**Kick-off: covered six-axis handling robot for pressed panels**

Integrators of car-body lines keep asking us for a floor-mounted six-axis robot that moves pressed panels between stations where sealer mist, spray and wash water reach it. They want one delivery: robot, protective cover and panel gripper. The controller cabinet is a separate project. We plan 300 a year.

What the lines need:

- Payload 210 kg, gripper included. Reach 2.7 m from the vertical axis to the wrist centre.
- Panels of up to 80 kg. Each has two tooling holes 1,440 mm apart, for 12 mm pilots.
- At least 100°/s on the three main axes and 150°/s on the wrist axes. Repeatability ±0.1 mm.
- A station straight behind the robot must be reachable from either side.
- A runaway at full speed and full load must be caught mechanically on each main axis.
- After a stop, a fitter must be able to free any axis by hand control at the robot, with the drives off.
- Tool face to ISO 9409-1-160-6-M10, because customers keep their own tools too.
- 400 V three-phase and 6 bar air. Drives, plugs and electronics to IP 65.
- The cover must follow every joint through its whole range. Two people should change it within an hour.
- Floor fixing within a 1.1 m square. At most 1,800 kg installed, as many halls have a 2 t hoist.

Factory cost should stay under €48,000, with the gripper and cover but without the cabinet.

We have turning, milling, gear cutting, grinding, sheet-metal and welding shops, and a paint line. Our suppliers cover forgings, castings in iron and light metals, mouldings, extrusions, heat treatment, plating, technical textiles, circuit boards and the usual drive and bearing catalogues.

## Design

**What 210 kg asks of six joints**

The links are 350 mm from waist to shoulder, 1,150 mm to the elbow and 1,200 mm to the wrist, which makes 2,700 mm. The tool face lies 215 mm further out. At the shoulder the payload alone asks 210 × 9.81 × 2.565 = 5.3 kN m. With the arm's own weight I estimate 14 kN m at worst. At the elbow the payload asks 210 × 9.81 × 1.415 = 2.9 kN m, plus about 1 kN m for forearm and wrist.

The waist lifts no weight but must swing about 3,000 kg m² at full stretch. The wrist holds the gripper, an estimated 85 kg, and the panel, which lies 415 mm ahead of the tool face. Taking all 165 kg there, roll and bend must hold 165 × 9.81 × 0.63 = 1.02 kN m.

**Taking 8 kN m off the shoulder**

A reducer for 14 kN m would need twice the rating of the one I want. A counterweight 0.6 m behind the axis would need 8,000 / (9.81 × 0.6) = 1,360 kg, which breaks the mass limit. A nitrogen cylinder does it instead. Its ring area is π/4 × (85² − 45²) = 4,080 mm², so 82 bar pulls 33 kN. With the arm nearly level the lever is 250 mm, which gives 8 kN m and leaves 6 kN m for a reducer rated at 6.8.

**Two motor types for six axes**

The cost aim settles this: one 5.5 kW motor serves the three main axes and one 2.5 kW motor the wrist. All reducers are bought cycloidal units. Preloaded bearing pairs in the three main ones carry their joints.

| Axis | Ratio | Motor × ratio, before losses | Rated | Speed |
|---|---|---|---|---|
| Waist | 209 | 7.3 kN m | 3.9 | 123°/s |
| Shoulder | 241 | 8.4 | 6.8 | 115°/s |
| Elbow | 226 | 7.9 | 4.9 | 112°/s |
| Roll | 120 | 1.32 | 1.1 | 179°/s |
| Bend | 136 | 1.50 | 1.2 | 172°/s |
| Flange | 109 | 1.20 | 0.75 | 219°/s |

The waist's peak of 9.8 kN m gives 3.3 rad/s² at full stretch, so it reaches full speed in about 0.65 s. At 165 kg, the flange's rating allows the load's centre to lie 0.46 m off its axis.

**Wrist motors behind the elbow**

Motors at the wrist would save shafts and gears. But three of them weigh 34 kg, and there they would add 34 × 9.81 × 1.47 = 0.5 kN m at the shoulder and make the wrist bulky. They sit behind the elbow and drive through three 30 mm shafts. Backlash-free jaw couplings take up the forearm's growth when warm.

At the front, 24-to-64 spur pairs turn three shafts that lie one inside another. The outermost feeds the roll reducer. Bevels and cheek gears in the fork carry the other two drives to the bend axis. The price is a wrist with three bevel pairs to shim.

**Cast links, in the metal each place needs**

Welded boxes would need no patterns, but every arm would pay for welding and stress relief. At 300 a year, sand patterns spread thinly and hollow links come out nearly finished, so the cost aim favours casting. Cores give main walls of about 14 to 18 mm in base, lower arm and elbow housing, and 8 mm in the forearm tube. Outer faces get 1 to 3° of draft, and faces to be milled carry about 4 mm of stock.

The base is grey iron. Turret, lower arm and tilt housing are ductile iron. Elbow housing, forearm tube and fork are aluminium A356, because these large pieces hang far out. The screws that join the links go at least two diameters into the aluminium, and hard washers lie under the heads of the forearm's. Between drum and shoulder the turret is a closed box with 16 mm walls. I estimate 125 MPa there at full reach with the waist's peak torque, still to be tested.

**Catching a runaway past a full turn**

To reach straight behind from both sides, the waist turns ±185°. A fixed stop always leaves less than 360°. So a loose ring lies on the base's deck: the turret's pin takes its tab along until the tab meets a crush tube.

The stretched arm holds ½ × 3,000 × 2.15² = 6.9 kJ. A tube that folds at 80 kN over 90 mm takes 7.2 kJ. The elbow's own pin is mild steel and bends before the housing gives. The shoulder's pins bear the drive's peak torque, but not a run at full speed.

**A cover for 275° of elbow**

Rigid shells would leave gaps at an elbow that swings 275°. Coated fabric can follow it, if spare cloth is stored where it is needed. Tucked gaiters hold 660 mm at the shoulder, 1,100 at the elbow and 600 at the bend, against 550, 1,000 and 540 needed. Zips open the skirt, sleeve, hood and forearm sleeve. A hoop holds the skirt 400 mm above the floor, and the connector panel stays in reach below it.

The cloth only keeps mist and dirt off. IP 65 comes from lip seals, O-rings and a closed hollow in the base. Cloth also keeps heat in, so every motor winding has a temperature sensor.

**Holding the panel**

The gripper is welded from mild-steel tube and laser-cut plate, the cheapest stiff frame for parts that differ by customer. An 89 × 4 mm spine carries both ends, and an outrigger ties it straight to the 114.3 mm neck. Thirteen locators, three pads, two edge rests and five air clamps meet the panel in one plane. A round and a flat-sided pilot, 1,440 mm apart, enter its holes.

**Cables, hoses and hand release**

Fifteen lines rise through the hollow waist, where 0.87 m of harness takes the twist. Eleven go on through a loop at the shoulder, and ten of them through another at the elbow. The gripper's cable and hose run on in a 28 mm conduit, which a spring retractor pays out by 0.8 m. That allows a full turn of roll or of flange, or half a turn of each.

Two boards sit behind the base's panel. One reads the resolvers. The other has a release button for each brake, live only with an enabling button and fed from a standby line.

**Building and serving it**

Waist reducer, turret and base are joined first and set on the floor plate. Shoulder, lower arm and elbow follow. The wrist is shimmed on a bench and fitted with the forearm. Then come motors, balancer with the arm upright, harness, oil, cover and gripper. Three M20 eye bolts lift the folded arm. Pin-gauge holes at each joint restore its zero after a motor change. The balancer's gauge is read at each service.

**Check against the brief**

- Payload: not yet shown on every axis. Roll holds 210 kg with its centre on the flange's axis and within 0.30 m of the tool face. The wrist's own tilting parts take about 30 N m of roll's rating, and (1,100 − 30) / (210 × 9.81) − 0.215 = 0.30. This gripper holds the panel further out, so with it the total stays near 173 kg. A centre 0.30 m out also adds 210 × 9.81 × 0.30 = 0.6 kN m at shoulder and elbow, which makes 6.6 against 6.8 and 4.5 against 4.9. The links' weights are estimates, so both sums must be redone with weighed parts before release.
- Panels of 80 kg: not yet shown. Roll bears 1.05 kN m with the wrist's own parts against 1.1, while the load's centre lies within 0.2 m of the flange's axis. That rests on the gripper's estimated 85 kg; its true mass and centre have to be worked out first.
- Tooling holes: met, with 12 mm pilots 1,440 mm apart.
- Reach: met as 2.7 m. At the lower arm's limit, 5° above level, it is 2,696 mm.
- Speeds: met as top speeds, 112 and 172°/s at the slowest. Lifting 6 kN m at the shoulder's 115°/s takes 12 kW from a 5.5 kW motor, so it can last only for a short move.
- Repeatability: to be tested.
- Station behind: met, ±185°.
- Runaway: waist and elbow to be tested, with the drive's torque cut. A waist motor that kept pushing at its peak would use up 9.8 / 0.244 = 40 of the tube's 80 kN. The other 40 kN take only 3.6 of the 6.9 kJ over 90 mm, so **the waist misses** a runaway under power. Before release its tube must fold at 140 kN, which leaves (140 − 40) × 0.09 = 9.0 kJ, as the arm's inertia is an estimate; pin, ring and deck have to be worked out for that load. The elbow's pin must be tested with its motor pushing too. **Shoulder missed**: there the controller must slow the arm before the stop. Before release it needs a crushing stop at each end that takes the arm's swing, its weight and the motor's push. It must crush past the working range, or reach is lost, so the balancer needs a longer stroke; both have to be worked out. None of these changes is in the model yet: it still has the waist's 80 kN tube with its present pin, ring and deck, and the shoulder's plain pins and the balancer's present stroke.
- Hand release: to be tested; each axis has its button at the base. A loaded shoulder, elbow or wrist drops when its brake opens, so the arm must be slung or propped beforehand. The model has no sling point or prop for the covered arm yet; one has to be added.
- Tool face, 400 V and 6 bar: met, with six M10 on a 160 mm circle, a 100 H7 pilot and a 10 H7 pin hole, 400 V motors and 6 bar clamps.
- IP 65: to be tested.
- Cover's travel: to be tested; by my estimate the gaiters hold at least 10% more cloth than the full ranges take.
- Cover change in an hour: to be tested. The wrist cap has no zip, so the gripper comes off first.
- Floor fixing: met, 950 mm square.
- Mass: met, at an estimated 1,620 kg. That is 180 kg over my own budget of 1,440 kg.
- Cost: not costed, so €48,000 stays open until bought parts are quoted and shop hours worked out. Shared motors, sand castings and the welded gripper serve it.

Three more trade-offs remain. The controller must limit the sum of roll and flange. It slows the cycle when a motor runs hot under the cloth. Roll and flange have no mechanical stops.

design.py (build123d, millimetres) builds the pieces and their assembly, and ends with product, the parts list, where each made piece names the folder of its shop programs. Its other words: bodies: what moves as one, the first standing still; joins: how the copies of a body hold; joints: a tree, each at 0 in the pose drawn; loops: pins that close a linkage; couples: gears, screws, belts and cables; followers: pushed along until they touch; cables: drawn only; order: each copy with the way it comes from, and how far; show: about six seconds of the product at work; stands: false if it is held, hung or bolted down; mounted: what a wall, door or bench holds; pushed: stays until it is moved on; slings: cloth or cord fast to two bodies; yearly: how many are made in a year; spec: the ratings, loads, sizes and flows of such a product; drives: what moves each axis; tools: tool points with their payload; tolerances: datums, sizes and fits that matter, by piece. Part 1 of 7:

FILE: design.py
"""Six-axis handling arm (210 kg, 2.7 m) in its protective suit, with a gripper for pressed panels."""
import functools
import math
from bisect import bisect
from dataclasses import dataclass
from itertools import accumulate

from build123d import *


# ---------------------------------------------------------------- axes and pose
PLATE_W, PLATE_T = 950, 40
SHOULDER_X, SHOULDER_Z, ARM_L, DROP, FOREARM_L, HAND_L = 350, 675, 1150, 41, 1200, 215
ARM_ANGLE, ROLL, BEND, TWIST = 92, 90, 90, 4
RANGES = {"waist": (-185, 185), "shoulder": (-140 + ARM_ANGLE, -5 + ARM_ANGLE), "elbow": (-120 - ARM_ANGLE, 155 - ARM_ANGLE),
          "roll": (-350 - ROLL, 350 - ROLL), "bend": (-125 - BEND, 125 - BEND), "flange": (-350 - TWIST, 350 - TWIST)}
STOCK, DRAFT = 4, 2  # on castings
PITCH = {3: 0.5, 4: 0.7, 5: 0.8, 6: 1, 8: 1.25, 10: 1.5, 12: 1.75, 16: 2, 20: 2.5, 24: 3}
CLEAR = {3: 3.4, 4: 4.5, 5: 5.5, 6: 6.6, 8: 9, 10: 11, 12: 13.5, 16: 17.5, 20: 22, 24: 26}
HEAD = {3: 5.5, 4: 7, 5: 8.5, 6: 10, 8: 13, 10: 16, 12: 18, 16: 24, 20: 30}
PLAY = 0.04  # comes off a spigot that slips into its bore
SNUG = 0.02  # the same where the spigot centres a gear or a bearing, in a bore of H7
SEAT, SHRINK, TIGHT = 0.01, 0.015, 0.04  # interference under a bearing's inner ring, of a gear that goes on at 170 C, and of a pressed hub
P7 = -0.018  # on a hole that a pin is pressed into
EASY, WIDE = 0.08, 0.15  # more play where a seat is too large for the boring head: on the mill, and on the router
CENTRE = ((0, 0),)
ON_FLOOR = (Align.CENTER, Align.CENTER, Align.MIN)
WAYS = {"+X": (1, 0, 0), "-X": (-1, 0, 0), "+Y": (0, 1, 0), "-Y": (0, -1, 0), "+Z": (0, 0, 1), "-Z": (0, 0, -1)}


def face(way, x=0, y=0, z=0):
    """A working face through a point. Its first axis is X, or Y where it looks along X."""
    return Plane((x, y, z), WAYS["+Y" if "X" in way else "+X"], WAYS[way]).location


def polar(r, angle, x=0, y=0):
    return x + r * math.cos(math.radians(angle)), y + r * math.sin(math.radians(angle))


def corners(x, y):
    return [(x, y), (-x, y), (-x, -y), (x, -y)]


def spread(at, points, z=0):
    return [at * Pos(x, y, z) for x, y in points]


def spin(angle):
    return Rot(0, 0, angle)


def up(z):
    return Pos(0, 0, z)


ROBOT = up(PLATE_T) * spin(180)
ARM = ROBOT * face("-Y", SHOULDER_X, 0, SHOULDER_Z) * spin(ARM_ANGLE)  # X up the arm, Z along the shoulder axis
ELBOW_X, ELBOW_Z = polar(ARM_L, ARM_ANGLE, SHOULDER_X, SHOULDER_Z)
ELBOW = ROBOT * Pos(ELBOW_X, 0, ELBOW_Z)
WRIST = ELBOW * Pos(FOREARM_L, 0, -DROP)
FORK = WRIST * Rot(ROLL, 0, 0)  # Y along the bend axis
TILT = FORK * Rot(0, BEND, 0)  # X toward the flange
TOOL = TILT * face("+X", HAND_L) * spin(TWIST - 90)
FOREARM_Z = WRIST.position.Z


def behind(u):
    """A face on the forearm's line, u behind the wrist centre, that looks forward."""
    return WRIST * face("+X", -u)


# ---------------------------------------------------------------- features
@dataclass(frozen=True)
class Bolts:
    """A bolt circle; skip leaves out every skip-th hole."""
    d: float
    count: int
    m: int
    length: int = 0
    start: float = None
    skip: int = 0

    @property
    def points(self):
        first = 180 / self.count if self.start is None else self.start
        return [polar(self.d / 2, first + 360 * k / self.count) for k in range(self.count) if not self.skip or k % self.skip]


@dataclass
class Turned:
    """A round piece from z = start: steps of (diameter, up to z) outside and inside, with its edges broken; a cone has two diameters.
    Grooves (outside) and recesses (inside) are (diameter, from, to); threads are (male, diameter, pitch, from, to)."""
    start: float
    outside: list
    inside: list = ()
    edge: float = 0.5
    grooves: list = ()
    recesses: list = ()
    threads: list = ()
    end_hole: object = None

    @property
    def end(self):
        return self.outside[-1][1]

    def outline(self):
        """Its half section as (diameter, z)."""
        ends = lambda size: size if isinstance(size, tuple) else (size, size)
        line = lambda steps: [*dict.fromkeys((d / 2, z) for (size, end), begin in zip(steps, [self.start, *(z for _, z in steps)]) for d, z in zip(ends(size), (begin, end)))]
        points = [Vector(p) for p in line(self.outside) + line(self.inside or [(0, self.end)])[::-1]]
        section = []
        for a, b, c in zip(points[-1:] + points, points, points[1:] + points[:1]):
            size = min(self.edge, (a - b).length / 2, (c - b).length / 2)
            broken = b.X and size > 0.1 and (b - a).cross(c - b).Z > 0 and not (b - a).dot(c - b)
            section += [b + (a - b).normalized() * size, b + (c - b).normalized() * size] if broken else [b]
        return [(2 * p.X, p.Y) for p in section]

    def build(self):
        turn(self.outline())
        for d, z0, z1 in self.grooves:
            rod(2 * d, z0, z1, bore=d, mode=Mode.SUBTRACT)
        for d, z0, z1 in self.recesses:
            rod(d, z0, z1, mode=Mode.SUBTRACT)
        if self.end_hole:
            cut(up(self.end), self.end_hole)

    def listed(self):
        return [{"male": male, "d": d, "pitch": pitch, "from": [0, 0, z0], "to": [0, 0, z1]} for male, d, pitch, z0, z1 in self.threads]


def led_in(d, z0, z1, wider=1, long=0.5):
    """The steps of a bore with a lead-in at each end."""
    return [((d + wider, d), z0 + long), (d, z1 - long), ((d, d + wider), z1)]


def turn(outline, at=Location(), mode=Mode.ADD):
    """Revolves a half section of (diameter, z) about the normal of a face."""
    with BuildSketch(Plane.XZ, mode=Mode.PRIVATE) as section:
        Polygon(*[(d / 2, z) for d, z in outline], align=None)
    solid = revolve(section.sketch, Axis.Z, mode=Mode.PRIVATE)
    solids = Compound([place * solid for place in (at if isinstance(at, list) else [at])])
    return solids if mode == Mode.PRIVATE else add(solids.solids(), mode=mode)


def rod(d, z0, z1, at=Location(), mode=Mode.ADD, bore=0):
    return turn([(bore, z0), (d, z0), (d, z1), (bore, z1)], at, mode)


def boss(d, z0, z1, at=Location(), draft=DRAFT, mode=Mode.ADD):
    """A cast boss that is d across at z0 and narrows toward z1."""
    return turn([(0, z0), (d, z0), (d - 2 * abs(z1 - z0) * math.tan(math.radians(draft)), z1), (0, z1)], at, mode)


def outline(points, radius=0, at=Location()):
    with BuildSketch(Plane(at), mode=Mode.PRIVATE) as sketch:
        Polygon(*points, align=None)
        if radius:
            fillet(sketch.vertices(), radius)
    shape = sketch.sketch.face()
    return shape if shape.normal_at().dot(Plane(at).z_dir) > 0 else -shape


def box(x0, x1, y0, y1):
    return [(x0, y0), (x1, y0), (x1, y1), (x0, y1)]


def strap(first, second, at=Location()):
    """The outline round two circles (x, radius) on the X axis, the first to the right."""
    (x0, r0), (x1, r1) = first, second
    angle = 180 - math.degrees(math.acos((r0 - r1) / (x0 - x1)))
    with BuildSketch(Plane(at), mode=Mode.PRIVATE) as sketch:
        with BuildLine():
            ThreePointArc(polar(r0, -angle, x0), (x0 + r0, 0), polar(r0, angle, x0))
            Line(polar(r0, angle, x0), polar(r1, angle, x1))
            ThreePointArc(polar(r1, angle, x1), (x1 - r1, 0), polar(r1, -angle, x1))
            Line(polar(r1, -angle, x1), polar(r0, -angle, x0))
        make_face()
    shape = sketch.sketch.face()
    return shape if shape.normal_at().dot(Plane(at).z_dir) > 0 else -shape


def drafted(shape, below, above, draft=DRAFT, mode=Mode.ADD):
    """Extrudes an outline in the parting plane to both sides, with draft."""
    return add(extrude(shape, above, taper=draft, mode=Mode.PRIVATE) + extrude(-shape, below, taper=draft, mode=Mode.PRIVATE), mode=mode)


def drum(section, at=Location()):
    """Revolves a cast round part whose axis lies in the parting; its end faces fall away from there by 1 degree."""
    r, z0, z1 = max(d for d, z in section) / 2 + 1, min(z for d, z in section), max(z for d, z in section)
    drop = r * math.tan(math.radians(1))
    ridged = outline([(0, z0), (r, z0 + drop), (r, z1 - drop), (0, z1), (-r, z1 - drop), (-r, z0 + drop)], 0, at * face("+X"))
    return add(turn(section, at, Mode.PRIVATE).solid() & extrude(ridged, r, both=True, mode=Mode.PRIVATE))


def round_bar(d, z0, z1):
    return [(0, z0), (d, z0), (d, z1), (0, z1)]


@dataclass
class Flat:
    """A faced area."""
    x0: float
    x1: float
    y0: float
    y1: float
    z: float = 0
    over: float = STOCK + 1

    def room(self, at):
        return extrude(outline(box(self.x0, self.x1, self.y0, self.y1), 0, at * up(self.z)), self.over, mode=Mode.PRIVATE)


@dataclass
class Bore:
    """A round pocket from z down. over: metal above z; cored: its size as cast; fit: a seat, with a lead-in (so much wider, so long)."""
    d: float
    depth: float
    points: list = CENTRE
    z: float = 0
    over: float = 0
    cored: float = 0
    fit: bool = False
    lead: tuple = (1, 0.5)

    def room(self, at):
        mouth = [(self.d, -self.lead[1]), (self.d + self.lead[0], 0)] if self.fit else [(self.d, self.over)]
        return turn([(0, -self.depth), (self.d, -self.depth), *mouth, (0, self.over)], spread(at, self.points, self.z), Mode.PRIVATE)


@dataclass
class Drilled:
    """Holes that end in the drill's point; a blind one is drilled in a jig, with a point of 118 degrees."""
    d: float
    depth: float
    points: list = CENTRE
    z: float = 0
    ream: bool = False
    blind: bool = False

    def room(self, at):
        return turn([(0, -self.depth - (0.3 if self.blind else 0.18) * self.d), (self.d, -self.depth), (self.d, 0), (0, 0)], spread(at, self.points, self.z), Mode.PRIVATE)


@dataclass
class Tapped:
    """Tapped holes; a blind one is drilled three pitches deeper."""
    m: float
    depth: float
    points: list = CENTRE
    z: float = 0
    through: bool = False
    pitch: float = 0

    def __post_init__(self):
        self.pitch = self.pitch or PITCH[self.m]
        self.core = round(self.m - self.pitch + 0.001, 1)
        self.drilled = self.depth + 3 * self.pitch
        self.point = 0.18 * self.core * (self.core <= 25)

    def room(self, at):
        rest = [(0, -self.depth)] if self.through else [(0, -self.drilled - self.point), (self.core, -self.drilled), (self.core, -self.depth)]
        return turn([*rest, (self.m, -self.depth), (self.m, 0), (0, 0)], spread(at, self.points, self.z), Mode.PRIVATE)

    def listed(self, at=Location()):
        return [{"male": False, "d": self.m, "pitch": self.pitch, "from": [*p.position], "to": [*(p * up(-self.depth)).position]} for p in spread(at, self.points, self.z)]


@dataclass
class Slot:
    """A keyway or groove with round ends, along the face's first axis."""
    w: float
    depth: float
    x0: float
    x1: float
    z: float = 0

    def room(self, at):
        with BuildSketch(Plane(at * Pos((self.x0 + self.x1) / 2, 0, self.z)), mode=Mode.PRIVATE) as slot:
            SlotOverall(self.x1 - self.x0, self.w)
        return extrude(slot.sketch, -self.depth, mode=Mode.PRIVATE)


@dataclass
class Pocket:
    """A pocket round two circles (x, radius); cored: it is cast to within the stock."""
    first: tuple
    second: tuple
    depth: float
    cored: bool = True

    def room(self, at):
        return extrude(strap(self.first, self.second, at), -self.depth, mode=Mode.PRIVATE)


@dataclass
class Groove:
    """A seal's groove round a square; half and radius are the sizes of its middle line."""
    w: float
    depth: float
    half: float
    radius: float
    z: float = 0

    def line(self, at, by=0):
        return outline(corners(self.half + by, self.half + by), self.radius + by, at * up(self.z))

    def room(self, at):
        return extrude(self.line(at, self.w / 2) - self.line(at, -self.w / 2), self.depth, dir=-Plane(at).z_dir, mode=Mode.PRIVATE)


@dataclass
class Undercut:
    """A circlip's groove in the wall of a bore, from z down."""
    d: float
    depth: float
    bore: float
    points: list = CENTRE
    z: float = 0

    def room(self, at):
        return rod(self.d, -self.depth, 0, spread(at, self.points, self.z), Mode.PRIVATE)


def lifting(m, points, z, over):
    """Seats for eye bolts DIN 580 (M16 for 700 kg, M20 for 1200), which are transport gear and come out before the suit goes on"""
    collar, deep = {16: (38, 28), 20: (44, 31)}[m]
    return [Bore(collar, 0, points, z, over), Tapped(m, deep, points, z)]


O_RING_LEAD = (3, 2.6)  # 30 degrees, with a mouth wider than the ring
# Mastering: at each joint's zero (arm upright, forearm level, wrist straight) a hole in each link lines up with the other's and takes a pin gauge
ZERO_HOLE = Drilled(8, 14, ream=True, blind=True)


def cut(at, *features):
    add([solid for feature in features for solid in feature.room(at).solids()], mode=Mode.SUBTRACT)


def machine(sides):
    """Cuts the features of each face: {name: (face, features)}."""
    for at, features in sides.values():
        cut(at, *features)


def machined(casting, cores, sides):
    with BuildPart() as piece:
        add(casting)
        add(cores, mode=Mode.SUBTRACT)
        machine(sides)
    return piece.part


def plated(blank, thick, sides={}):
    with BuildPart() as piece:
        extrude(blank, thick)
        machine(sides)
    return piece.part


def lathed(shape, sides={}, teeth=(), key=None):
    with BuildPart() as piece:
        shape.build()
        for row in teeth:
            row.cut()
        if key:
            keyway(*key)
        machine(sides)
    return piece.part


def alongside(d):
    """The face on top of a shaft along Z: it looks along +X, and its first axis is Z."""
    return Plane((d / 2, 0, 0), WAYS["+Z"], WAYS["+X"]).location


KEYS = {6: (6, 3.5, 2.8, 18), 8: (7, 4, 3.3, 18), 10: (8, 5, 3.3, 36)}  # DIN 6885, by width: height, depth in shaft and hub, length


def key_seat(w, z, top=0):
    return Slot(w, KEYS[w][1], z - KEYS[w][3] / 2, z + KEYS[w][3] / 2, top)


def keyway(d, w, z0, z1):
    """In a hub; it is wider than the key by the play of a D10 slot."""
    half = (w + PLAY) / 2
    extrude(outline(box(0, d / 2 + KEYS[w][2], -half, half), 0, up(z0)), z1 - z0, mode=Mode.SUBTRACT)


def key_at(at, d, w, z):
    return at * alongside(d) * Pos(z, 0, -KEYS[w][1])


@dataclass(frozen=True)
class Teeth:
    """Involute spur teeth of 20 degrees from z0 to z1, with a tooth on +X."""
    module: float
    count: int
    z0: float = 0
    z1: float = 0
    backlash: float = 0.06

    @property
    def pitch_r(self):
        return self.module * self.count / 2

    @property
    def tip_d(self):
        return self.module * (self.count + 2)

    def section(self, at=Location()):
        base, root, tip = self.pitch_r * math.cos(math.radians(20)), self.pitch_r - 1.25 * self.module, self.tip_d / 2
        involute = lambda r: math.degrees(math.tan(a := math.acos(min(base / r, 1))) - a)
        half = lambda r: math.degrees((math.pi * self.module / 2 - self.backlash) / 2 / self.pitch_r) + involute(self.pitch_r) - involute(r)
        foot = base if base > root + 0.3 else root
        edges = []
        for k in range(self.count):
            mid, step = 360 * k / self.count, 360 / self.count
            for side in (-1, 1):
                edges.append(Edge.make_three_point_arc(*[polar(r, mid + side * half(r)) for r in (foot, (foot + tip) / 2, tip)]))
                if foot > root:
                    edges.append(Edge.make_line(polar(root, mid + side * half(foot)), polar(foot, mid + side * half(foot))))
            edges.append(Edge.make_line(polar(tip, mid - half(tip)), polar(tip, mid + half(tip))))
            edges.append(Edge.make_line(polar(root, mid + half(foot)), polar(root, mid + step - half(foot))))
        return at * up(self.z0) * Face(Wire(edges))

    def cut(self):
        gaps = up(self.z0) * Face(Wire.make_circle(self.tip_d / 2 + 1), [(up(-self.z0) * self.section()).outer_wire()])
        add(extrude(gaps, self.z1 - self.z0, dir=(0, 0, 1), clean=False, mode=Mode.PRIVATE), clean=False, mode=Mode.SUBTRACT)


def meshing(first, second, toward):
    """How far the second gear is turned to mesh with the first, which stands at 0; toward: where the second lies."""
    return (toward + 180 - (180 - first.count * toward) / second.count) % (360 / second.count)


def blend(rows, t):
    """The row at t (0 to the last row's number), on a smooth curve through the rows."""
    k = min(int(t), len(rows) - 2)
    a, b, s = rows[k], rows[k + 1], t - k
    before = rows[k - 1] if k else [2 * p - q for p, q in zip(a, b)]
    after = rows[k + 2] if k + 2 < len(rows) else [2 * q - p for p, q in zip(a, b)]
    return [p + s * (q - o + s * (2 * o - 5 * p + 4 * q - r + s * (3 * (p - q) + r - o))) / 2 for o, p, q, r in zip(before, a, b, after)]


def rounded_section(x, y0, y1, z0, z1, radius, mid):
    """A link's outline across X: widest at height mid, with draft from there and round corners."""
    lean = lambda z: abs(z - mid) * math.tan(math.radians(DRAFT + 1))
    with BuildSketch(Plane(face("+X", x)), mode=Mode.PRIVATE) as section:
        Polygon((y0, mid), (y0 + lean(z0), z0), (y1 - lean(z0), z0), (y1, mid), (y1 - lean(z1), z1), (y0 + lean(z1), z1), align=None)
        for z in (z0, z1):
            fillet([v for v in section.vertices() if abs(v.Y - z) < 1e-6], min(radius, 0.92 * abs(z - mid)))
    return section.sketch


def flowing(rows, mid, wall=0, mode=Mode.ADD):
    """Lofts a link through rows of (x, y0, y1, z0, z1, corner radius); with wall, the room inside it."""
    loft([rounded_section(x, y0 + wall, y1 - wall, z0 + wall, z1 - wall, r - wall / 2, mid) for x, y0, y1, z0, z1, r in rows], mode=mode)


# ---------------------------------------------------------------- standard parts
def hexagon(flats, z0, z1, mode=Mode.ADD):
    extrude(outline([polar(flats / math.sqrt(3), 60 * k) for k in range(6)], 0, up(z0)), z1 - z0, mode=mode)


@functools.cache
def make_cap_screw(m, length):
    with BuildPart() as screw:
        turn([(0, -length), (m - 1, -length), (m, 0.5 - length), (m, 0), (HEAD[m], 0), (HEAD[m], 0.9 * m), (HEAD[m] - 0.2 * m, m), (0, m)])
        hexagon(round(0.85 * m), 0.45 * m, m, Mode.SUBTRACT)
    return screw.part


@functools.cache
def make_button_screw(m, length):
    head = {3: 5.7, 4: 7.6, 5: 9.5, 6: 10.5, 8: 14}[m]
    with BuildPart() as screw:
        turn([(0, -length), (m, -length), (m, 0), (head, 0), (head, 0.1 * m), (0.8 * head, 0.35 * m), (0.45 * head, 0.55 * m), (0, 0.55 * m)])
        hexagon(0.6 * m, 0.2 * m, m, Mode.SUBTRACT)
    return screw.part


@functools.cache
def make_hex_bolt(m, length):
    flats, high = {8: (13, 5.3), 20: (30, 12.5), 24: (36, 15)}[m]
    with BuildPart() as bolt:
        rod(m, -length, 0)
        hexagon(flats, 0, high)
    return bolt.part


@functools.cache
def make_nut(m, flats, high):
    with BuildPart() as nut:
        hexagon(flats, 0, high)
        rod(m, 0, high, mode=Mode.SUBTRACT)
    return nut.part


@functools.cache
def make_set_screw(m, length):
    with BuildPart() as screw:
        turn([(0, -length), (m - 1.2, -length), (m, 0.6 - length), (m, 0), (0, 0)])
        hexagon(m / 2, -m / 2, 0, Mode.SUBTRACT)
    return screw.part


@functools.cache
def make_ring(bore, d, high):
    """A washer, needle bearing, band or spacer that stands on z = 0."""
    with BuildPart() as ring:
        rod(d, 0, high, bore=bore)
    return ring.part


@functools.cache
def make_dowel(d, length):
    with BuildPart() as pin:
        Turned(0, [(d, length)], edge=d / 10).build()
    return pin.part


@functools.cache
def make_pull_dowel(d, length):
    """ISO 8735: a thread in its outer end takes the puller."""
    with BuildPart() as pin:
        add(make_dowel(d, length))
        with Locations(up(length)):
            Hole(d / 4, 1.2 * d)
    return pin.part


def make_diamond_pin(d, length, proud):
    """The shank is pressed in; the end that stands proud has play and is relieved along X, so it locates only across."""
    with BuildPart() as pin:
        Turned(0, [(d + 0.03, length - proud), (d - 0.02, length)], edge=d / 10).build()
        relief = [(0.35 * d, 0), (0.1 * d, 0.55 * d), (d, 0.55 * d), (d, -0.55 * d), (0.1 * d, -0.55 * d)]
        for angle in (0, 180):
            extrude(outline(relief, 0, up(length - proud) * spin(angle)), proud, dir=(0, 0, 1), mode=Mode.SUBTRACT)
    return pin.part


@functools.cache
def make_bearing_ring(size, outer):
    bore, d, wide = size
    split = bore + 0.32 * (d - bore)
    with BuildPart() as ring:
        (Turned(0, [(d, wide)], [(split + 0.1, wide)], 0.3) if outer else Turned(0, [(split, wide)], [(bore, wide)], 0)).build()
    return ring.part


@functools.cache
def make_lip_seal(bore, d, wide):
    """The closed side is at z = 0."""
    with BuildPart() as seal:
        turn([(bore + 2, 0), (d, 0), (d, wide), (d - 3, wide), (d - 3, 2), (bore + 4, 2), (bore + 4, wide - 1), (bore, wide - 1), (bore, wide - 2)])
    return seal.part


@functools.cache
def make_o_ring(bore, cord):
    with BuildPart() as ring:
        Torus((bore + cord) / 2, cord / 2)
    return ring.part


# The harness, line by line: diameter, place in the base's gland and in the turret's clamp, and place in the tight bundle that goes on up the arm.
POWER_LINES = [(17, (-15.5, 12.5), None), (17, (12, 15.5), None), (17, (0, 1.5), (0, 10.5)), (12, (-2.5, -15), (-2.5, -5)), (12, (-15.5, -4.5), (-12.5, 2.5)), (12, (13, -18), (9, -9.5))]
SIGNAL_LINES = [(7, (-24.5, 2), None), (7, (23.5, 8), None), (7, (19.5, -9), (15, -1.5)), (7, (-11.5, -22), (-6, -14)), (7, (3.5, -24.5), (1, -15.5)), (7, (11, -7), (7, 0.5))]
USER_LINES, EARTH_LINE = [(9, (16, 1.5), (12.5, 6.5)), (8, (-18.5, -16), (-12.5, -8))], (5, (0, 25.5), (0, 25.5))
INSERT_D, INSERT_L, GLAND_L, BUNDLE_D, CONDUIT_D = 62, 24, 40, 38.5, 28


def make_harness_block(shape):
    """Rubber with a hole for each line; it is slit to each hole, so that cables go in with their plugs on. Slits and squeezing screws are left out."""
    with BuildPart() as block:
        shape.build()
        cut(up(shape.end), *(Bore(d, shape.end - shape.start, [place]) for d, place, _ in (*POWER_LINES, *SIGNAL_LINES, *USER_LINES, EARTH_LINE)))
    return block.part


@functools.cache
def make_grommet(d, wall):
    """For a hole d in a wall that lies about z = 0; its lips are drawn as moulded, before the wall spreads them. A band round its neck grips the bundle."""
    half = wall / 2 - 0.4
    with BuildPart() as grommet:
        Turned(-half - 23, [(BUNDLE_D + 10, -half - 19), (BUNDLE_D + 12, -half - 7), (BUNDLE_D + 10, -half - 3), (d + 8, -half), (d + 1, half), (d + 8, half + 3)], edge=1).build()
        rod(BUNDLE_D, -half - 23, half + 3, mode=Mode.SUBTRACT)
        rod(d - 16, 0, half + 3, mode=Mode.SUBTRACT)
    return grommet.part


HANGER, HANGER_TAP, EARTH_TAP, LUG_END = 79, (10, 18), (6, 12), face("-X", 26.5, 0, 3.6)


@functools.cache
def make_pipe_clamp(bore, m, high):
    """A rubber-lined clamp on a hanger stud; what it holds runs along Y."""
    foot = high - bore / 2 - 3
    with BuildPart() as clamp:
        rod(m, -14, foot)
        hexagon(HEAD[m], foot - 12, foot)
        extrude(outline(corners(bore / 2 + 19, 12), 3, up(high)), 3, both=True)
        rod(bore + 10, -12, 12, face("+Y", z=high))
        rod(bore, -12, 12, face("+Y", z=high), Mode.SUBTRACT)
    return clamp.part


@functools.cache
def make_earth_lug():
    with BuildPart() as lug:
        extrude(strap((14, 2.5), (0, 6)), 1)
        rod(6.7, 0, 13.5, LUG_END)
        rod(6.4, 0, 1, mode=Mode.SUBTRACT)
    return lug.part


@functools.cache
def make_key(w, length=0):
    with BuildPart() as key:
        with BuildSketch():
            SlotOverall(length or KEYS[w][3], w)
        extrude(amount=KEYS[w][0])
    return key.part


def keyed(d, w, z, length=0):
    """Adds the key that a bought shaft comes with."""
    add(key_at(Location(), d, w, z) * make_key(w, length))


# DIN 471, by shaft: groove, thickness, groove width, ring's width, lugs' height and width, their gap, and the plier holes
CLIPS = {17: (16.2, 1, 1.1, 2.3, 3.8, 3.4, 3.3, 1.7), 20: (19, 1.2, 1.3, 2.6, 4, 4, 3.6, 2), 80: (76.5, 2.5, 2.65, 7.4, 8.6, 6, 9.3, 3)}


@functools.cache
def make_circlip(shaft):
    groove, thick, _, back, lug, wide, gap, hole = CLIPS[shaft]
    inner, across = groove / 2, (gap + wide) / 2
    down = math.sqrt((inner + lug - hole) ** 2 - across**2)
    with BuildPart() as clip:
        with BuildSketch() as flat:
            with Locations((0, 0.2 * back)):
                Circle(inner + 0.8 * back)
            with Locations((-across, -0.6 * inner), (across, -0.6 * inner)):
                Rectangle(wide, inner + lug, align=(Align.CENTER, Align.MAX))
            Circle(inner + lug, mode=Mode.INTERSECT)
            Circle(inner, mode=Mode.SUBTRACT)
            Rectangle(gap, inner + 2 * lug, align=(Align.CENTER, Align.MAX), mode=Mode.SUBTRACT)
            fillet(flat.vertices(), 0.15 * back)
            with Locations((-across, -down), (across, -down)):
                Circle(hole / 2, mode=Mode.SUBTRACT)
        extrude(amount=thick)
    return clip.part


# DIN 472, by bore: groove, thickness, groove width, ring's width, lugs' height, their gap, and the plier holes
BORE_CLIPS = {35: (37, 1.5, 1.6, 3.4, 5.4, 6.8, 2.5), 47: (49.5, 1.75, 1.85, 4.4, 6.4, 7.3, 2.5)}


@functools.cache
def make_bore_circlip(bore):
    groove, thick, _, back, lug, gap, hole = BORE_CLIPS[bore]
    outer, across = groove / 2, gap / 2 + hole
    lean = math.asin(across / (outer - lug + hole))
    with BuildPart() as clip:
        with BuildSketch() as flat:
            Circle(outer + back)
            with Locations((0, -0.2 * back)):
                Circle(outer - 0.8 * back, mode=Mode.SUBTRACT)
            with Locations(spin(math.degrees(lean)) * Pos(-gap / 4, -outer)):
                Rectangle(2 * hole + gap / 2, 2 * lug)
            mirror(about=Plane.YZ)
            Circle(outer, mode=Mode.INTERSECT)
            Rectangle(gap, groove, align=(Align.CENTER, Align.MAX), mode=Mode.SUBTRACT)
            fillet(flat.vertices(), 0.2 * back)
            with Locations([(side * across, -across / math.tan(lean)) for side in (-1, 1)]):
                Circle(hole / 2, mode=Mode.SUBTRACT)
        extrude(amount=thick)
    return clip.part


# Snap rings SB, by bore, have no lugs and so clear a thin bearing's inner ring: groove, thickness, groove width, ring's width and gap
SNAP_RINGS = {47: (48.2, 1.5, 1.6, 2.3, 6)}


def make_snap_ring(bore):
    groove, thick, _, back, gap = SNAP_RINGS[bore]
    with BuildPart() as ring:
        with BuildSketch():
            Circle(groove / 2)
            Circle(groove / 2 - back, mode=Mode.SUBTRACT)
            Rectangle(gap, groove, align=(Align.CENTER, Align.MAX), mode=Mode.SUBTRACT)
        extrude(amount=thick)
    return ring.part


def clip_groove(bore, z, points=CENTRE, clips=BORE_CLIPS):
    """For the clip that lies on an outer ring's face at z."""
    groove, _, wide, *_ = clips[bore]
    return Undercut(groove, wide, bore, points, z - 0.05 + wide)


PLUG_M, PLUG_PITCH, PLUG_L, FLUSH_L = 16, 1.5, 12, 10


@functools.cache
def make_oil_plug():
    with BuildPart() as plug:
        Turned(-PLUG_L, [(PLUG_M, 0), (21, 3)], edge=0).build()
        hexagon(8, -4.5, 3, Mode.SUBTRACT)
    return plug.part


def plug_port(deep):
    return Tapped(PLUG_M, deep, through=True, pitch=PLUG_PITCH)


@functools.cache
def make_flush_plug():
    with BuildPart() as plug:
        rod(PLUG_M, -FLUSH_L, 0)
        hexagon(8, -5, 0, Mode.SUBTRACT)
    return plug.part


def make_hose_barb():
    with BuildPart() as barb:
        Turned(-PLUG_L, [(PLUG_M, 0), (10, 22), ((11.2, 9.5), 31)], edge=0).build()
        hexagon(22, 0, 7)
        rod(7.5, -PLUG_L, 31, mode=Mode.SUBTRACT)
    return barb.part


def make_drain_valve():
    """Its hose tail lies inside the wall; the valve in it opens when the drain hose is screwed on."""
    with BuildPart() as valve:
        Turned(-42, [((9.5, 11.2), -33), (10, -18), (PLUG_M, 0), (18, 26)], [(7.5, 10), (0, 26)], 0).build()
        hexagon(22, 0, 9)
    return valve.part


B6003, B6004, B6005, B6204, B6309 = (17, 35, 10), (20, 42, 12), (25, 47, 12), (20, 47, 14), (45, 100, 25)
B61807, B61816, B61820, HK2016, BS2206 = (35, 47, 7), (80, 100, 10), (100, 125, 13), (20, 26, 16), (30, 62, 25)


# ---------------------------------------------------------------- servo motors (bought)
@dataclass(frozen=True)
class Motor:
    """The flange is at z = 0 and the shaft points to +Z. Behind the stator lie the brake and the resolver."""
    side: int
    length: int
    pilot: float
    bolts: Bolts
    flange_t: int
    shaft: int
    key: int
    gap_d: int
    stack: int
    plug: int
    shaft_l: int = 50
    pilot_l: int = 4
    key_z: int = 29
    key_l: int = 36

    @property
    def socket_z(self):
        return -self.stack - 65

    def socket(self, at, which):
        """The mouth of the power (1) or the resolver (-1) socket."""
        return at * face("+Y", 14 if which > 0 else 10 - self.side / 5, self.side / 2 + 22, self.socket_z)


MAIN_MOTOR = Motor(180, 290, 114.3, Bolts(200, 4, 12, 35), 16, 35, 10, 104, 140, 40)
WRIST_MOTOR = Motor(130, 240, 110, Bolts(145, 4, 8, 30), 12, 24, 8, 72, 100, 23)
RESOLVER_PLUG, PLUG_SIZES = 17, {17: (22, 30), 23: (32, 36), 40: (50, 54)}  # by thread: outside, and length beyond the socket


@functools.cache
def make_motor_housing(m):
    half, waist, tail = m.side / 2, 0.3 * m.side, -m.stack - 90
    octagon = [p for x, y in corners(half, half) for p in [(x, y - math.copysign(waist, y)), (x - math.copysign(waist, x), y)][::1 if x * y > 0 else -1]]
    with BuildPart() as housing:
        extrude(outline(corners(half, half), 10), -m.flange_t)
        extrude(outline(octagon, 6), tail)
        Turned(-m.length, [(0.72 * m.side, tail)], edge=6).build()
        rod(m.pilot - SNUG, 0, m.pilot_l)
        for size, which in ((m.plug, 1), (RESOLVER_PLUG, -1)):
            rod(size, -26, 0, m.socket(Location(), which))
        turn([(0, 4 - m.length), (0.6 * m.side, 4 - m.length), (0.6 * m.side, tail + 6), (0.88 * m.side, tail + 6), (0.88 * m.side, -22),
              (m.shaft + 0.1, -22), (m.shaft + 0.1, m.pilot_l), (0, m.pilot_l)], mode=Mode.SUBTRACT)
        rod(m.pilot + 12, -1.6, 0, bore=m.pilot + 5.5, mode=Mode.SUBTRACT)
        cut(Location(), Drilled(CLEAR[m.bolts.m], m.flange_t, m.bolts.points))
    return housing.part


@functools.cache
def make_motor_stator(m):
    with BuildPart() as stator:
        Turned(-m.stack - 48, [(0.8 * m.side, -m.stack - 36), (0.88 * m.side, -36), (0.8 * m.side, -24)], [(m.gap_d + 2, -24)], 0).build()
    return stator.part


@functools.cache
def make_motor_rotor(m):
    with BuildPart() as rotor:
        Turned(10 - m.length, [(m.shaft, -m.stack - 36), (m.gap_d, -36), (m.shaft + 10, -22.1), (m.shaft, m.shaft_l)]).build()
        keyed(m.shaft, m.key, m.key_z, m.key_l)
    return rotor.part


@functools.cache
def make_motor_brake(m):
    with BuildPart() as brake:
        Turned(-m.stack - 84, [(0.8 * m.side, -m.stack - 62), (0.7 * m.side, -m.stack - 57), (0.8 * m.side, -m.stack - 52)], [(m.shaft + 0.1, -m.stack - 52)], 0).build()
    return brake.part


@functools.cache
def make_motor_resolver(m):
    return make_ring(m.shaft + 1, 0.6 * m.side, 22)


# ---------------------------------------------------------------- cycloidal reducers (bought)
@dataclass(frozen=True)
class Reducer:
    """The case's flange seats on z = 0; the carrier's output face lies at z = face and its back at z = -back."""
    flange_d: int
    flange_t: int
    spigot_d: int
    spigot_l: int
    body_d: int
    body_l: int
    carrier_d: int
    face: int
    back: int
    case: Bolts
    carrier: Bolts


@dataclass(frozen=True)
class Cycloid:
    """Inside a main reducer: a ring of pins, two discs half a turn apart, and three cranks with spur gears."""
    shell: Reducer
    pins: int
    pin_circle: int
    pin_d: int
    throw: float
    crank_d: int
    disc_t: int
    hollow: int
    sun: Teeth
    planet: Teeth

    @property
    def ratio(self):
        return 1 + self.pins * self.planet.count / self.sun.count

    @property
    def crank_r(self):
        return self.sun.pitch_r + self.planet.pitch_r

    @property
    def stack(self):
        return 2 * self.disc_t + 6

    @property
    def cranks(self):
        return [polar(self.crank_r, 90 + 120 * k) for k in range(3)]

    @property
    def posts(self):
        return [polar(self.crank_r, 30 + 120 * k) for k in range(3)]

    def crank_places(self, carrier, angle):
        """carrier: where the carrier stands; angle: how far it is turned in the case."""
        return [p * spin(-self.pins * angle) for p in spread(carrier, self.cranks)]

    def disc_places(self, carrier, angle):
        x, y = polar(self.throw, -self.pins * angle)
        return [carrier * Pos(x, y, 2), carrier * Pos(-x, -y, self.stack - 2) * Rot(0, 180, 0)]

    def bearing_places(self, case):
        return [case * up(-MAIN_BEARING_W), case * up(self.stack)]

    def taps(self):
        return Tapped(self.shell.carrier.m, 28, self.shell.carrier.points, self.shell.face, through=True)


WAIST_GEAR = Cycloid(Reducer(440, 35, 380, 25, 385, 68, 324, 82, 40, Bolts(410, 16, 12, 55), Bolts(280, 12, 16, 70, 0)),
                     60, 344, 9, 1.8, 48, 17, 92, Teeth(2.5, 50), Teeth(2.5, 40, -60, -44))
SHOULDER_GEAR = Cycloid(Reducer(395, 40, 335, 25, 345, 85, 280, 100, 45, Bolts(365, 16, 12, 60), Bolts(240, 12, 16, 60)),
                        60, 300, 9, 1.7, 52, 25, 50, Teeth(2, 18), Teeth(2, 72, -68, -50))
ELBOW_GEAR = Cycloid(Reducer(325, 32, 272, 20, 276, 68, 224, 80, 35, Bolts(298, 20, 10, 55), Bolts(186, 12, 16, 55)),
                     52, 240, 8, 1.5, 42, 18, 40, Teeth(1.5, 18), Teeth(1.5, 78, -54, -39))
ROLL_GEAR = Reducer(276, 25, 200, 8, 215, 63, 196, 75, 8, Bolts(252, 12, 10, 140, 90, 4), Bolts(160, 9, 12, 100))
BEND_GEAR = Reducer(192, 18, 156, 46, 156, 18, 140, 52, 20, Bolts(174, 12, 8, 35), Bolts(112, 6, 12, 80))
FLANGE_GEAR = Reducer(186, 18, 146, 12, 150, 46, 140, 56, 12, Bolts(168, 12, 8, 35), Bolts(124, 12, 8, 30))
ROLL_RATIO, BEND_RATIO, FLANGE_RATIO = 45, 51, 41
TUBE_FLANGE_D, TUBE_FLANGE_T, TUBE_SUNK, MAIN_BEARING_W = 130, 13, 1, 18
TUBE_SCREWS = Bolts(112, 6, 6, 16)  # they hold the cable tube's flange in a recess of the waist carrier
TUBE_TAPS = Tapped(TUBE_SCREWS.m, 12, TUBE_SCREWS.points, WAIST_GEAR.shell.face - TUBE_SUNK - TUBE_FLANGE_T)
DRAIN, DRAIN_D = (-90, 0), 12  # the oil port in the waist carrier's output face


@functools.cache
def make_pin_housing(c):
    r, seat = c.shell, c.shell.carrier_d + 32
    with BuildPart() as case:
        Turned(-r.spigot_l, [(r.spigot_d - SNUG, 0), (r.flange_d, r.flange_t), (r.body_d, r.body_l)], [(seat, 0), (c.pin_circle, c.stack), (seat, r.body_l)], 1).build()
        rod(c.pin_d, 1, c.stack - 1, spread(Location(), Bolts(c.pin_circle, c.pins, 0, start=0).points))
        rod(r.spigot_d + 2, -12, -8, bore=r.spigot_d - 4.8, mode=Mode.SUBTRACT)
        rod(CLEAR[r.case.m], 0, r.flange_t, spread(Location(), r.case.points), Mode.SUBTRACT)
    return case.part


@functools.cache
def make_main_bearing(c):
    """One of the pair of angular-contact bearings between case and carrier."""
    d, w = c.shell.carrier_d, MAIN_BEARING_W
    with BuildPart() as bearing:
        turn([(d + 0.1, 0), (d + 10, 0), (d + 12, 4), (d + 20, 4), (d + 22, 0), (d + 32, 0), (d + 32, w), (d + 22, w), (d + 20, w - 4), (d + 12, w - 4), (d + 10, w), (d + 0.1, w)])
    return bearing.part


def make_output_seal(c):
    """Its lip is drawn as moulded, before the carrier spreads it."""
    return make_lip_seal(c.shell.carrier_d - 1.5, c.shell.carrier_d + 32, 5)


@functools.cache
def make_carrier(c):
    """Its two shoulders hold the main bearings."""
    r, held = c.shell, MAIN_BEARING_W + 0.05
    with BuildPart() as carrier:
        Turned(-r.back, [(r.carrier_d + 8, -held), (r.carrier_d, 0)], [(c.hollow, 0)]).build()
        Turned(c.stack, [(r.carrier_d, c.stack + held), (r.carrier_d + 8, c.stack + held + 2.5), (r.carrier_d - PLAY, r.face)],
               [*led_in(c.hollow, 0, TUBE_TAPS.z, *O_RING_LEAD)[1:], (TUBE_FLANGE_D + 1, r.face)] if c is WAIST_GEAR else ()).build()
        rod(1.3 * c.crank_d, 0, c.stack, spread(Location(), c.posts))
        rod(c.crank_d + 0.1, -r.back, c.stack + 10.1, spread(Location(), c.cranks), Mode.SUBTRACT)
        cut(Location(), c.taps())
        if c is WAIST_GEAR:
            rod(DRAIN_D, c.stack, r.face, Pos(*DRAIN), Mode.SUBTRACT)
            cut(Location(), TUBE_TAPS)
    return carrier.part


@functools.cache
def make_crank(c):
    """A crankshaft with its needle cages, taper bearings and spur gear."""
    with BuildPart() as crank:
        Turned(c.planet.z0, [(c.crank_d / 2, -c.shell.back), (c.crank_d, 0), (c.crank_d - 8, c.stack), (c.crank_d, c.stack + 10)], edge=0).build()
        rod(c.crank_d, 2, 2 + c.disc_t, Pos(c.throw, 0))
        rod(c.crank_d, 4 + c.disc_t, c.stack - 2, Pos(-c.throw, 0))
        extrude(c.planet.section(spin(meshing(c.sun, c.planet, 90))), c.planet.z1 - c.planet.z0, dir=(0, 0, 1))
    return crank.part


@functools.cache
def make_cycloid_disc(c):
    """It has one lobe fewer than the housing has pins."""
    count, lobes = 10 * (c.pins - 1), []
    for t in (360 * k / count for k in range(count)):
        way = Vector(polar(c.pin_circle / 2, t)) - Vector(polar(c.throw * c.pins, c.pins * t))
        lobes.append(Vector(polar(c.pin_circle / 2, t)) - Vector(polar(c.throw, c.pins * t)) - way.normalized() * (c.pin_d / 2 + 0.15))
    with BuildPart() as disc:
        extrude(Face(Wire([Edge.make_three_point_arc(lobes[k - 2], lobes[k - 1], lobes[k]) for k in range(0, count, 2)])), c.disc_t, dir=(0, 0, 1))
        rod(c.crank_d + 0.1, 0, c.disc_t, spread(Location(), c.cranks), Mode.SUBTRACT)
        rod(1.3 * c.crank_d + 2 * c.throw + 2, 0, c.disc_t, spread(Location(), c.posts), Mode.SUBTRACT)
        rod(c.hollow + 6, 0, c.disc_t, mode=Mode.SUBTRACT)
    return disc.part


# ---------------------------------------------------------------- wrist reducers and bevel sets (bought)
ROLL_TAPS = Tapped(ROLL_GEAR.case.m, ROLL_GEAR.flange_t, ROLL_GEAR.case.points, ROLL_GEAR.flange_t, through=True)
FLANGE_TAPS = Tapped(FLANGE_GEAR.carrier.m, 18, FLANGE_GEAR.carrier.points, FLANGE_GEAR.face, through=True)
ROLL_INPUT_D, ROLL_HOLLOW, STUB_D, RACE = 60, 46, 20, (14, 22)
ROLL_U, BEND_Y, NOSE_X = 420, 108, 134  # where the three cases seat
STATIONS, STATION_W = (450, 472, 494), 22  # the wrist's three spur pairs, behind the wrist centre
BEVEL_HUB, GEAR_HUB, GEAR_FROM, GEAR_TO = 56, 130, 138, 154  # along a cross shaft, from its bevel's apex
STUB_TAP = Tapped(6, 15)
BEVEL_KEY_Z, GEAR_KEY_Z = 45, 142
# A shim ring lies behind each bevel's hub. It is chosen from 0.7 to 1.3, in steps of 0.05, so that the shoulder as measured gives the mounting distance marked on the bevel.
SHIM_T = 1


@functools.cache
def make_wrist_case(r):
    """The pin housing of a wrist reducer; its discs and cranks are left out."""
    inward = r is BEND_GEAR
    steps = [(r.flange_d, 0), (r.spigot_d - SNUG, r.spigot_l)] if inward else [(r.spigot_d - SNUG, 0), (r.flange_d, r.flange_t), (r.body_d, r.body_l)]
    with BuildPart() as case:
        Turned(-r.flange_t if inward else -r.spigot_l, steps, [(r.carrier_d - 6, RACE[0]), (r.carrier_d - 10, RACE[1]), (r.carrier_d + 0.1, steps[-1][1])]).build()
        if r is ROLL_GEAR:
            cut(Location(), ROLL_TAPS)
        else:
            rod(CLEAR[r.case.m], -r.flange_t * inward, r.flange_t * (not inward), spread(Location(), r.case.points), Mode.SUBTRACT)
    return case.part


def input_d(r):
    return ROLL_INPUT_D + 8 if r is ROLL_GEAR else STUB_D + 7


@functools.cache
def make_wrist_carrier(r):
    with BuildPart() as carrier:
        Turned(-r.back, [(r.carrier_d - 6.1, RACE[0] - 0.05), (r.carrier_d - 10.1, RACE[1] + 0.05), (r.carrier_d - SNUG, r.face)],
               [(input_d(r) + 0.1, r.face)] if r is ROLL_GEAR else [(input_d(r) + 0.1, r.face - 12), (0, r.face)], recesses=[(input_d(r) + 30, 4.95, 35.05)]).build()
        if r is FLANGE_GEAR:
            cut(Location(), FLANGE_TAPS)
        else:
            rod(CLEAR[r.carrier.m], -r.back, r.face, spread(Location(), r.carrier.points), Mode.SUBTRACT)
            rod(HEAD[r.carrier.m] + 1, -r.back, r.carrier.m - r.back, spread(Location(), r.carrier.points), Mode.SUBTRACT)
    return carrier.part


@functools.cache
def make_wrist_input(r):
    """The input shaft with its eccentric bearings, and the key of the gear that drives it; the flange's key goes in after a shim."""
    d = input_d(r)
    seat, shoulder, end, key_z = {ROLL_GEAR: (ROLL_INPUT_D, ROLL_U - STATIONS[0] - 1, ROLL_U - STATIONS[1] + 1, ROLL_U - STATIONS[0] - STATION_W / 2),
                                  BEND_GEAR: (STUB_D + SEAT, BEND_Y - GEAR_HUB, BEND_Y - GEAR_TO + 0.5, BEND_Y - GEAR_KEY_Z),
                                  FLANGE_GEAR: (STUB_D, BEVEL_HUB - NOSE_X, 28 - NOSE_X, BEVEL_KEY_Z - NOSE_X)}[r]
    with BuildPart() as shaft:
        Turned(end, [(seat, shoulder), (d, 5), (d + 29.9, 35), (d, 39)], [(ROLL_HOLLOW, 39)] if r is ROLL_GEAR else ()).build()
        if r is FLANGE_GEAR:
            cut(alongside(seat), key_seat(6, key_z))
        else:
            keyed(round(seat), 6, key_z)
        if r is BEND_GEAR:
            cut(face("-Z", z=end), STUB_TAP)
    return shaft.part


@functools.cache
def make_bevel(module, count, bore, shoulder):
    """One of a lapped pair of mitre gears, with its apex at the origin; the teeth are drawn up to the pitch cone."""
    heel, hub_end = module * count / 2, shoulder - SHIM_T
    toe = round(0.68 * heel)
    star = lambda z: outline([polar(z * (1 - 3.4 * sunk / count) - 0.3, 360 * (k + part) / count) for k in range(count)
                              for part, sunk in ((-0.24, 0), (0.24, 0), (0.4, 1), (0.6, 1))], 0, up(z))
    with BuildPart() as bevel:
        loft([star(toe), star(heel)], ruled=True)
        Turned(heel, [(min(1.6 * heel, bore + 20), hub_end)]).build()
        rod(bore + SEAT - TIGHT, 0, hub_end, mode=Mode.SUBTRACT)
        keyway(bore, 6, heel - 14 if bore > STUB_D else 28, hub_end)
    return bevel.part


# ---------------------------------------------------------------- floor plate and base
FOOT_W, FOOT_T, TUB_W, TUB_H, BASE_WALL, DECK_T = 830, 35, 680, 160, 14, 24
FOOT_BOLTS = corners(378, 200) + corners(240, 378)
FOOT_PINS, FOOT_PIN_D, FOOT_PIN_L = [(378, 100), (-378, -100)], 16, 50
JACKS, JACK_L = corners(372, 320), 100
ANCHORS = corners(447, 447) + corners(447, 150)
TURRET_Z, PILOT_L = 250, 5
WAIST_SEAT = TURRET_Z - WAIST_GEAR.shell.face
BOSS_Z, BOLT_SEAT, SOLE = WAIST_SEAT - 44, FOOT_T - 2, TUB_W / 2 - 2 * BASE_WALL
PANEL_Y, PANEL_Z, PANEL_W, PANEL_H, PANEL_T = -346, 96, 450, 104, 4
PANEL_SCREWS, PANEL_OPENING = corners(214, 34), ((165, 45), (-165, 45))
ON_PANEL = face("-Y", 0, PANEL_Y, PANEL_Z)
CEILING_Z, EARTH_R, EARTH_ANGLE, BASE_EYES = BOSS_Z - 3, 60, 105, corners(270, 270)[1::2]
# Four ribs run from the tub's corners in under the deck's boss, between the carrier's screws, and slope out there
RIB_T, RIB_H, RIB_FROM, RIB_FULL, RIB_TO = 20, 100, 60, 176, 0.7 * TUB_W
RIB = [(RIB_FROM, TUB_H), (RIB_FROM, CEILING_Z), (RIB_FULL, TUB_H - RIB_H), (RIB_TO, TUB_H - RIB_H), (RIB_TO, TUB_H)]
# The hollow that holds the boards is closed: by a cord in the sole, a gland round the harness, and the panel, which has a breather
SOLE_GROOVE, SOLE_CORD, BASE_GLAND = Groove(8, 4.6, 345, 60), 6, Turned(0, [((74.6, 71.8), GLAND_L)])
# Stop pins: the waist's peak torque puts 30 kN on its pin, the shoulder's 69 kN (270 MPa in the pin, 160 in its socket), the elbow's 60 kN (120 in its socket).
STOP_D, STOP_IN, STOP_OUT, STOP_BOSS_R, BUFFER_D, BUFFER_L, PIN_FIT = 50, 70, 60, 46, 80, 40, 0.06
# The waist's drag stop: the turret's buffer takes the ring's tab along until that meets a crush tube on the deck, a degree past the range.
# The tube folds at 80 kN over 90 mm, which with the buffer takes the 7 kJ of the stretched arm at full speed; the turret's pin then bears 85 kN at most (510 MPa).
# The ring lies loose round the deck's boss, under the flange of the reducer's case
DECK_BOSS_D, DRAG_D, DRAG_T, DRAG_PLAY, TAB_ANGLE, TAB_R, WAIST_STOP_R = 386, 440, 30, 2, 9, 345, 325
CRUSH_W, CRUSH_WALL, CRUSH_L, CRUSH_R, CRUSH_AHEAD, CRUSH_ANGLE = 40, 3, 140, 244, 40, 41

CRUSH_HOLES = [(CRUSH_L / 2 - 15, 0), (15 - CRUSH_L / 2, 0)]  # the rear one takes the bolt, and the front one starts the folding
CRUSH_LUG = [(0, -40), (0, CRUSH_W / 2), (65, -20), (45, -64)]  # from the tube's rear end: along it, and outward
CRUSH_TUBES = [up(TUB_H) * spin(180 + side * CRUSH_ANGLE) * Pos(CRUSH_R, 0) * spin(90 * side) * Pos(CRUSH_L / 2 - CRUSH_AHEAD, 0) for side in (1, -1)]
CRUSH_BOLTS = [tuple((at * Pos(*CRUSH_HOLES[0])).position)[:2] for at in CRUSH_TUBES]
CRUSH_SIDES = {"top": (up(DRAG_T), [Drilled(CLEAR[8], DRAG_T, CRUSH_HOLES)])}
DRAG = CRUSH_ANGLE - TAB_ANGLE - math.degrees(math.atan2(CRUSH_AHEAD, CRUSH_R - CRUSH_W / 2))
WAIST_ZERO_Y, DRAIN_SEAT = 280, 2.3
ON_DRAIN_BARB, ON_DRAIN_VALVE = face("-Z", *DRAIN, CEILING_Z + 1), face("-X", -337, -100, 90)
mirrored = lambda points: [(x, -y) for x, y in points]
pin_holes = lambda points, fit=0: Drilled(FOOT_PIN_D + fit, FOOT_PIN_L / 2 + 1, points, ream=True, blind=True)

PLATE_SIDES = {"top": (up(PLATE_T), [Tapped(24, PLATE_T, FOOT_BOLTS, through=True), pin_holes(FOOT_PINS, P7), Drilled(22, PLATE_T, ANCHORS)])}


def floor_blank():
    return outline(corners(PLATE_W / 2, PLATE_W / 2), 15)


def make_floor_plate():
    return plated(floor_blank(), PLATE_T, PLATE_SIDES)


def socket_core(at):
    """The core of a stop pin's socket that opens along the pull, with its print."""
    with BuildPart() as core:
        boss(STOP_D - 2 * STOCK, STOCK - STOP_IN, 40, at, 1.5)
    return core.part


def cast_base():
    with BuildPart() as casting:
        extrude(outline(corners(FOOT_W / 2, FOOT_W / 2), 30, up(-STOCK)), FOOT_T + STOCK, taper=DRAFT)
        extrude(outline(corners(TUB_W / 2, TUB_W / 2), 50, up(FOOT_T)), TUB_H - FOOT_T, taper=DRAFT)
        boss(DECK_BOSS_D, TUB_H, WAIST_SEAT + PILOT_L + STOCK)
        fillet(casting.edges().filter_by_position(Axis.Z, TUB_H, TUB_H).sort_by(SortBy.LENGTH)[:-1], 8)
        fillet(casting.edges().filter_by_position(Axis.Z, TUB_H, TUB_H).sort_by(SortBy.LENGTH)[-1], DRAG_PLAY)
        fillet([e for e in casting.edges().filter_by_position(Axis.Z, FOOT_T, FOOT_T) if max(map(abs, e.center())) < TUB_W / 2 + 1], 6)
        extrude(outline(box(-PANEL_W / 2 - 4, PANEL_W / 2 + 4, PANEL_Y - STOCK - 2, -300), 8, up(FOOT_T)), PANEL_Z + PANEL_H / 2 + 4 - FOOT_T, taper=DRAFT)
        for at, side in zip(CRUSH_TUBES, (-1, 1)):
            extrude(outline([(x, side * y) for x, y in CRUSH_LUG[::-side]], 5, at * Pos(CRUSH_L / 2, 0)), DRAG_T, taper=1)
        for angle in (0, 90, 180):
            rib = outline([(TUB_W / 2 - 10, FOOT_T), (FOOT_W / 2 - 10, FOOT_T), (TUB_W / 2 + 2, TUB_H - 14), (TUB_W / 2 - 10, TUB_H - 14)], 0, spin(angle) * face("-Y"))
            add(extrude(rib, 14, both=True, mode=Mode.PRIVATE) & extrude(outline(box(0, FOOT_W, -13, 13), 0, spin(angle)), TUB_H, taper=DRAFT, mode=Mode.PRIVATE))
    return casting.part


def base_cores():
    inner = TUB_W / 2 - BASE_WALL
    with BuildPart() as core:
        extrude(outline(corners(inner + 1, inner + 1), 40, up(-STOCK)), TUB_H - DECK_T + STOCK, taper=DRAFT)
        fillet(core.edges().group_by(Axis.Z)[-1], 10)
        turn([(0, CEILING_Z), (340, CEILING_Z), (400, TUB_H), (0, TUB_H)], mode=Mode.SUBTRACT)
        for angle in (45, 135, 225, 315):
            wall = extrude(outline(box(0, RIB_TO, -RIB_T / 2, RIB_T / 2), 0, spin(angle) * up(TUB_H)), -RIB_H, taper=DRAFT, mode=Mode.PRIVATE)
            add(wall & extrude(outline(RIB, 0, spin(angle) * face("-Y")), RIB_T, both=True, mode=Mode.PRIVATE), mode=Mode.SUBTRACT)
        boss(48, TUB_H, TUB_H - 50, spread(Location(), BASE_EYES), mode=Mode.SUBTRACT)
        boss(72, BOSS_Z - 10, WAIST_SEAT + 50)
        extrude(-outline(corners(inner + 1, inner + 1), 40, up(-STOCK)), 40, taper=DRAFT)
    return [core.part]


BASE_SIDES = {
    "underside": (face("-Z"), [*(Flat(*area) for edge in ((-FOOT_W / 2, -SOLE), (SOLE, FOOT_W / 2)) for area in ((-FOOT_W / 2, FOOT_W / 2, *edge), (*edge, -SOLE, SOLE))),
                               Bore(28, 0, WAIST_GEAR.shell.carrier.points, -BOSS_Z, STOCK),
                               Drilled(CLEAR[16], WAIST_SEAT - BOSS_Z + 12, WAIST_GEAR.shell.carrier.points, -BOSS_Z), pin_holes(mirrored(FOOT_PINS)),
                               SOLE_GROOVE, Tapped(*EARTH_TAP, [polar(EARTH_R, EARTH_ANGLE)], -CEILING_Z),
                               Bore(28, 0, [DRAIN], -CEILING_Z - 1, 3), Tapped(PLUG_M, 14, [DRAIN], -CEILING_Z - 1, pitch=PLUG_PITCH)]),
    "top": (Location(), [Flat(-195, 195, -195, 195, WAIST_SEAT + PILOT_L), Bore(WAIST_GEAR.shell.carrier_d + WIDE, PILOT_L, z=WAIST_SEAT + PILOT_L, cored=66, fit=True),
                         Bore(48, 0, FOOT_BOLTS, BOLT_SEAT, 8), Drilled(25, BOLT_SEAT, FOOT_BOLTS, BOLT_SEAT),
                         Tapped(20, FOOT_T, JACKS, FOOT_T, through=True), Tapped(8, 14, CRUSH_BOLTS, TUB_H), *lifting(16, BASE_EYES, TUB_H - 1, 3),
                         Bore(21, DRAIN_SEAT, [DRAIN], WAIST_SEAT), Drilled(DRAIN_D, 30, [DRAIN], WAIST_SEAT - DRAIN_SEAT)]),
    "drain face": (ON_DRAIN_VALVE, [Bore(28, 0, over=3), plug_port(15)]),
    "panel face": (ON_PANEL, [Flat(-PANEL_W / 2 - 5, PANEL_W / 2 + 5, -PANEL_H / 2 - 1, PANEL_H / 2 + 6, over=8), Pocket(*PANEL_OPENING, 28, False), Tapped(6, 12, PANEL_SCREWS)])}
BASE_JIG = {"zero hole": (face("+Z", 0, WAIST_ZERO_Y, TUB_H), [ZERO_HOLE])}


def make_base():
    return machined(cast_base(), base_cores(), BASE_SIDES | BASE_JIG)


def make_sole_cord():
    """It is stretched by a hundredth round the groove's inner wall, and so stays in while the robot is lowered."""
    inward = (SOLE_CORD - SOLE_GROOVE.w) / 2
    with BuildPart() as cord:
        with BuildSketch(Plane(face("+Y", SOLE_GROOVE.half + inward))):
            Circle(SOLE_CORD / 2)
        sweep(path=SOLE_GROOVE.line(Location(), inward).outer_wire())
    return cord.part


@functools.cache
def make_crush_tube():
    with BuildPart() as tube:
        for wall, mode in ((0, Mode.ADD), (CRUSH_WALL, Mode.SUBTRACT)):
            extrude(outline(corners(CRUSH_W / 2 - wall, DRAG_T / 2 - wall), 2 * CRUSH_WALL - wall, face("+X", z=DRAG_T / 2)), CRUSH_L / 2, both=True, mode=mode)
        machine(CRUSH_SIDES)
    return tube.part
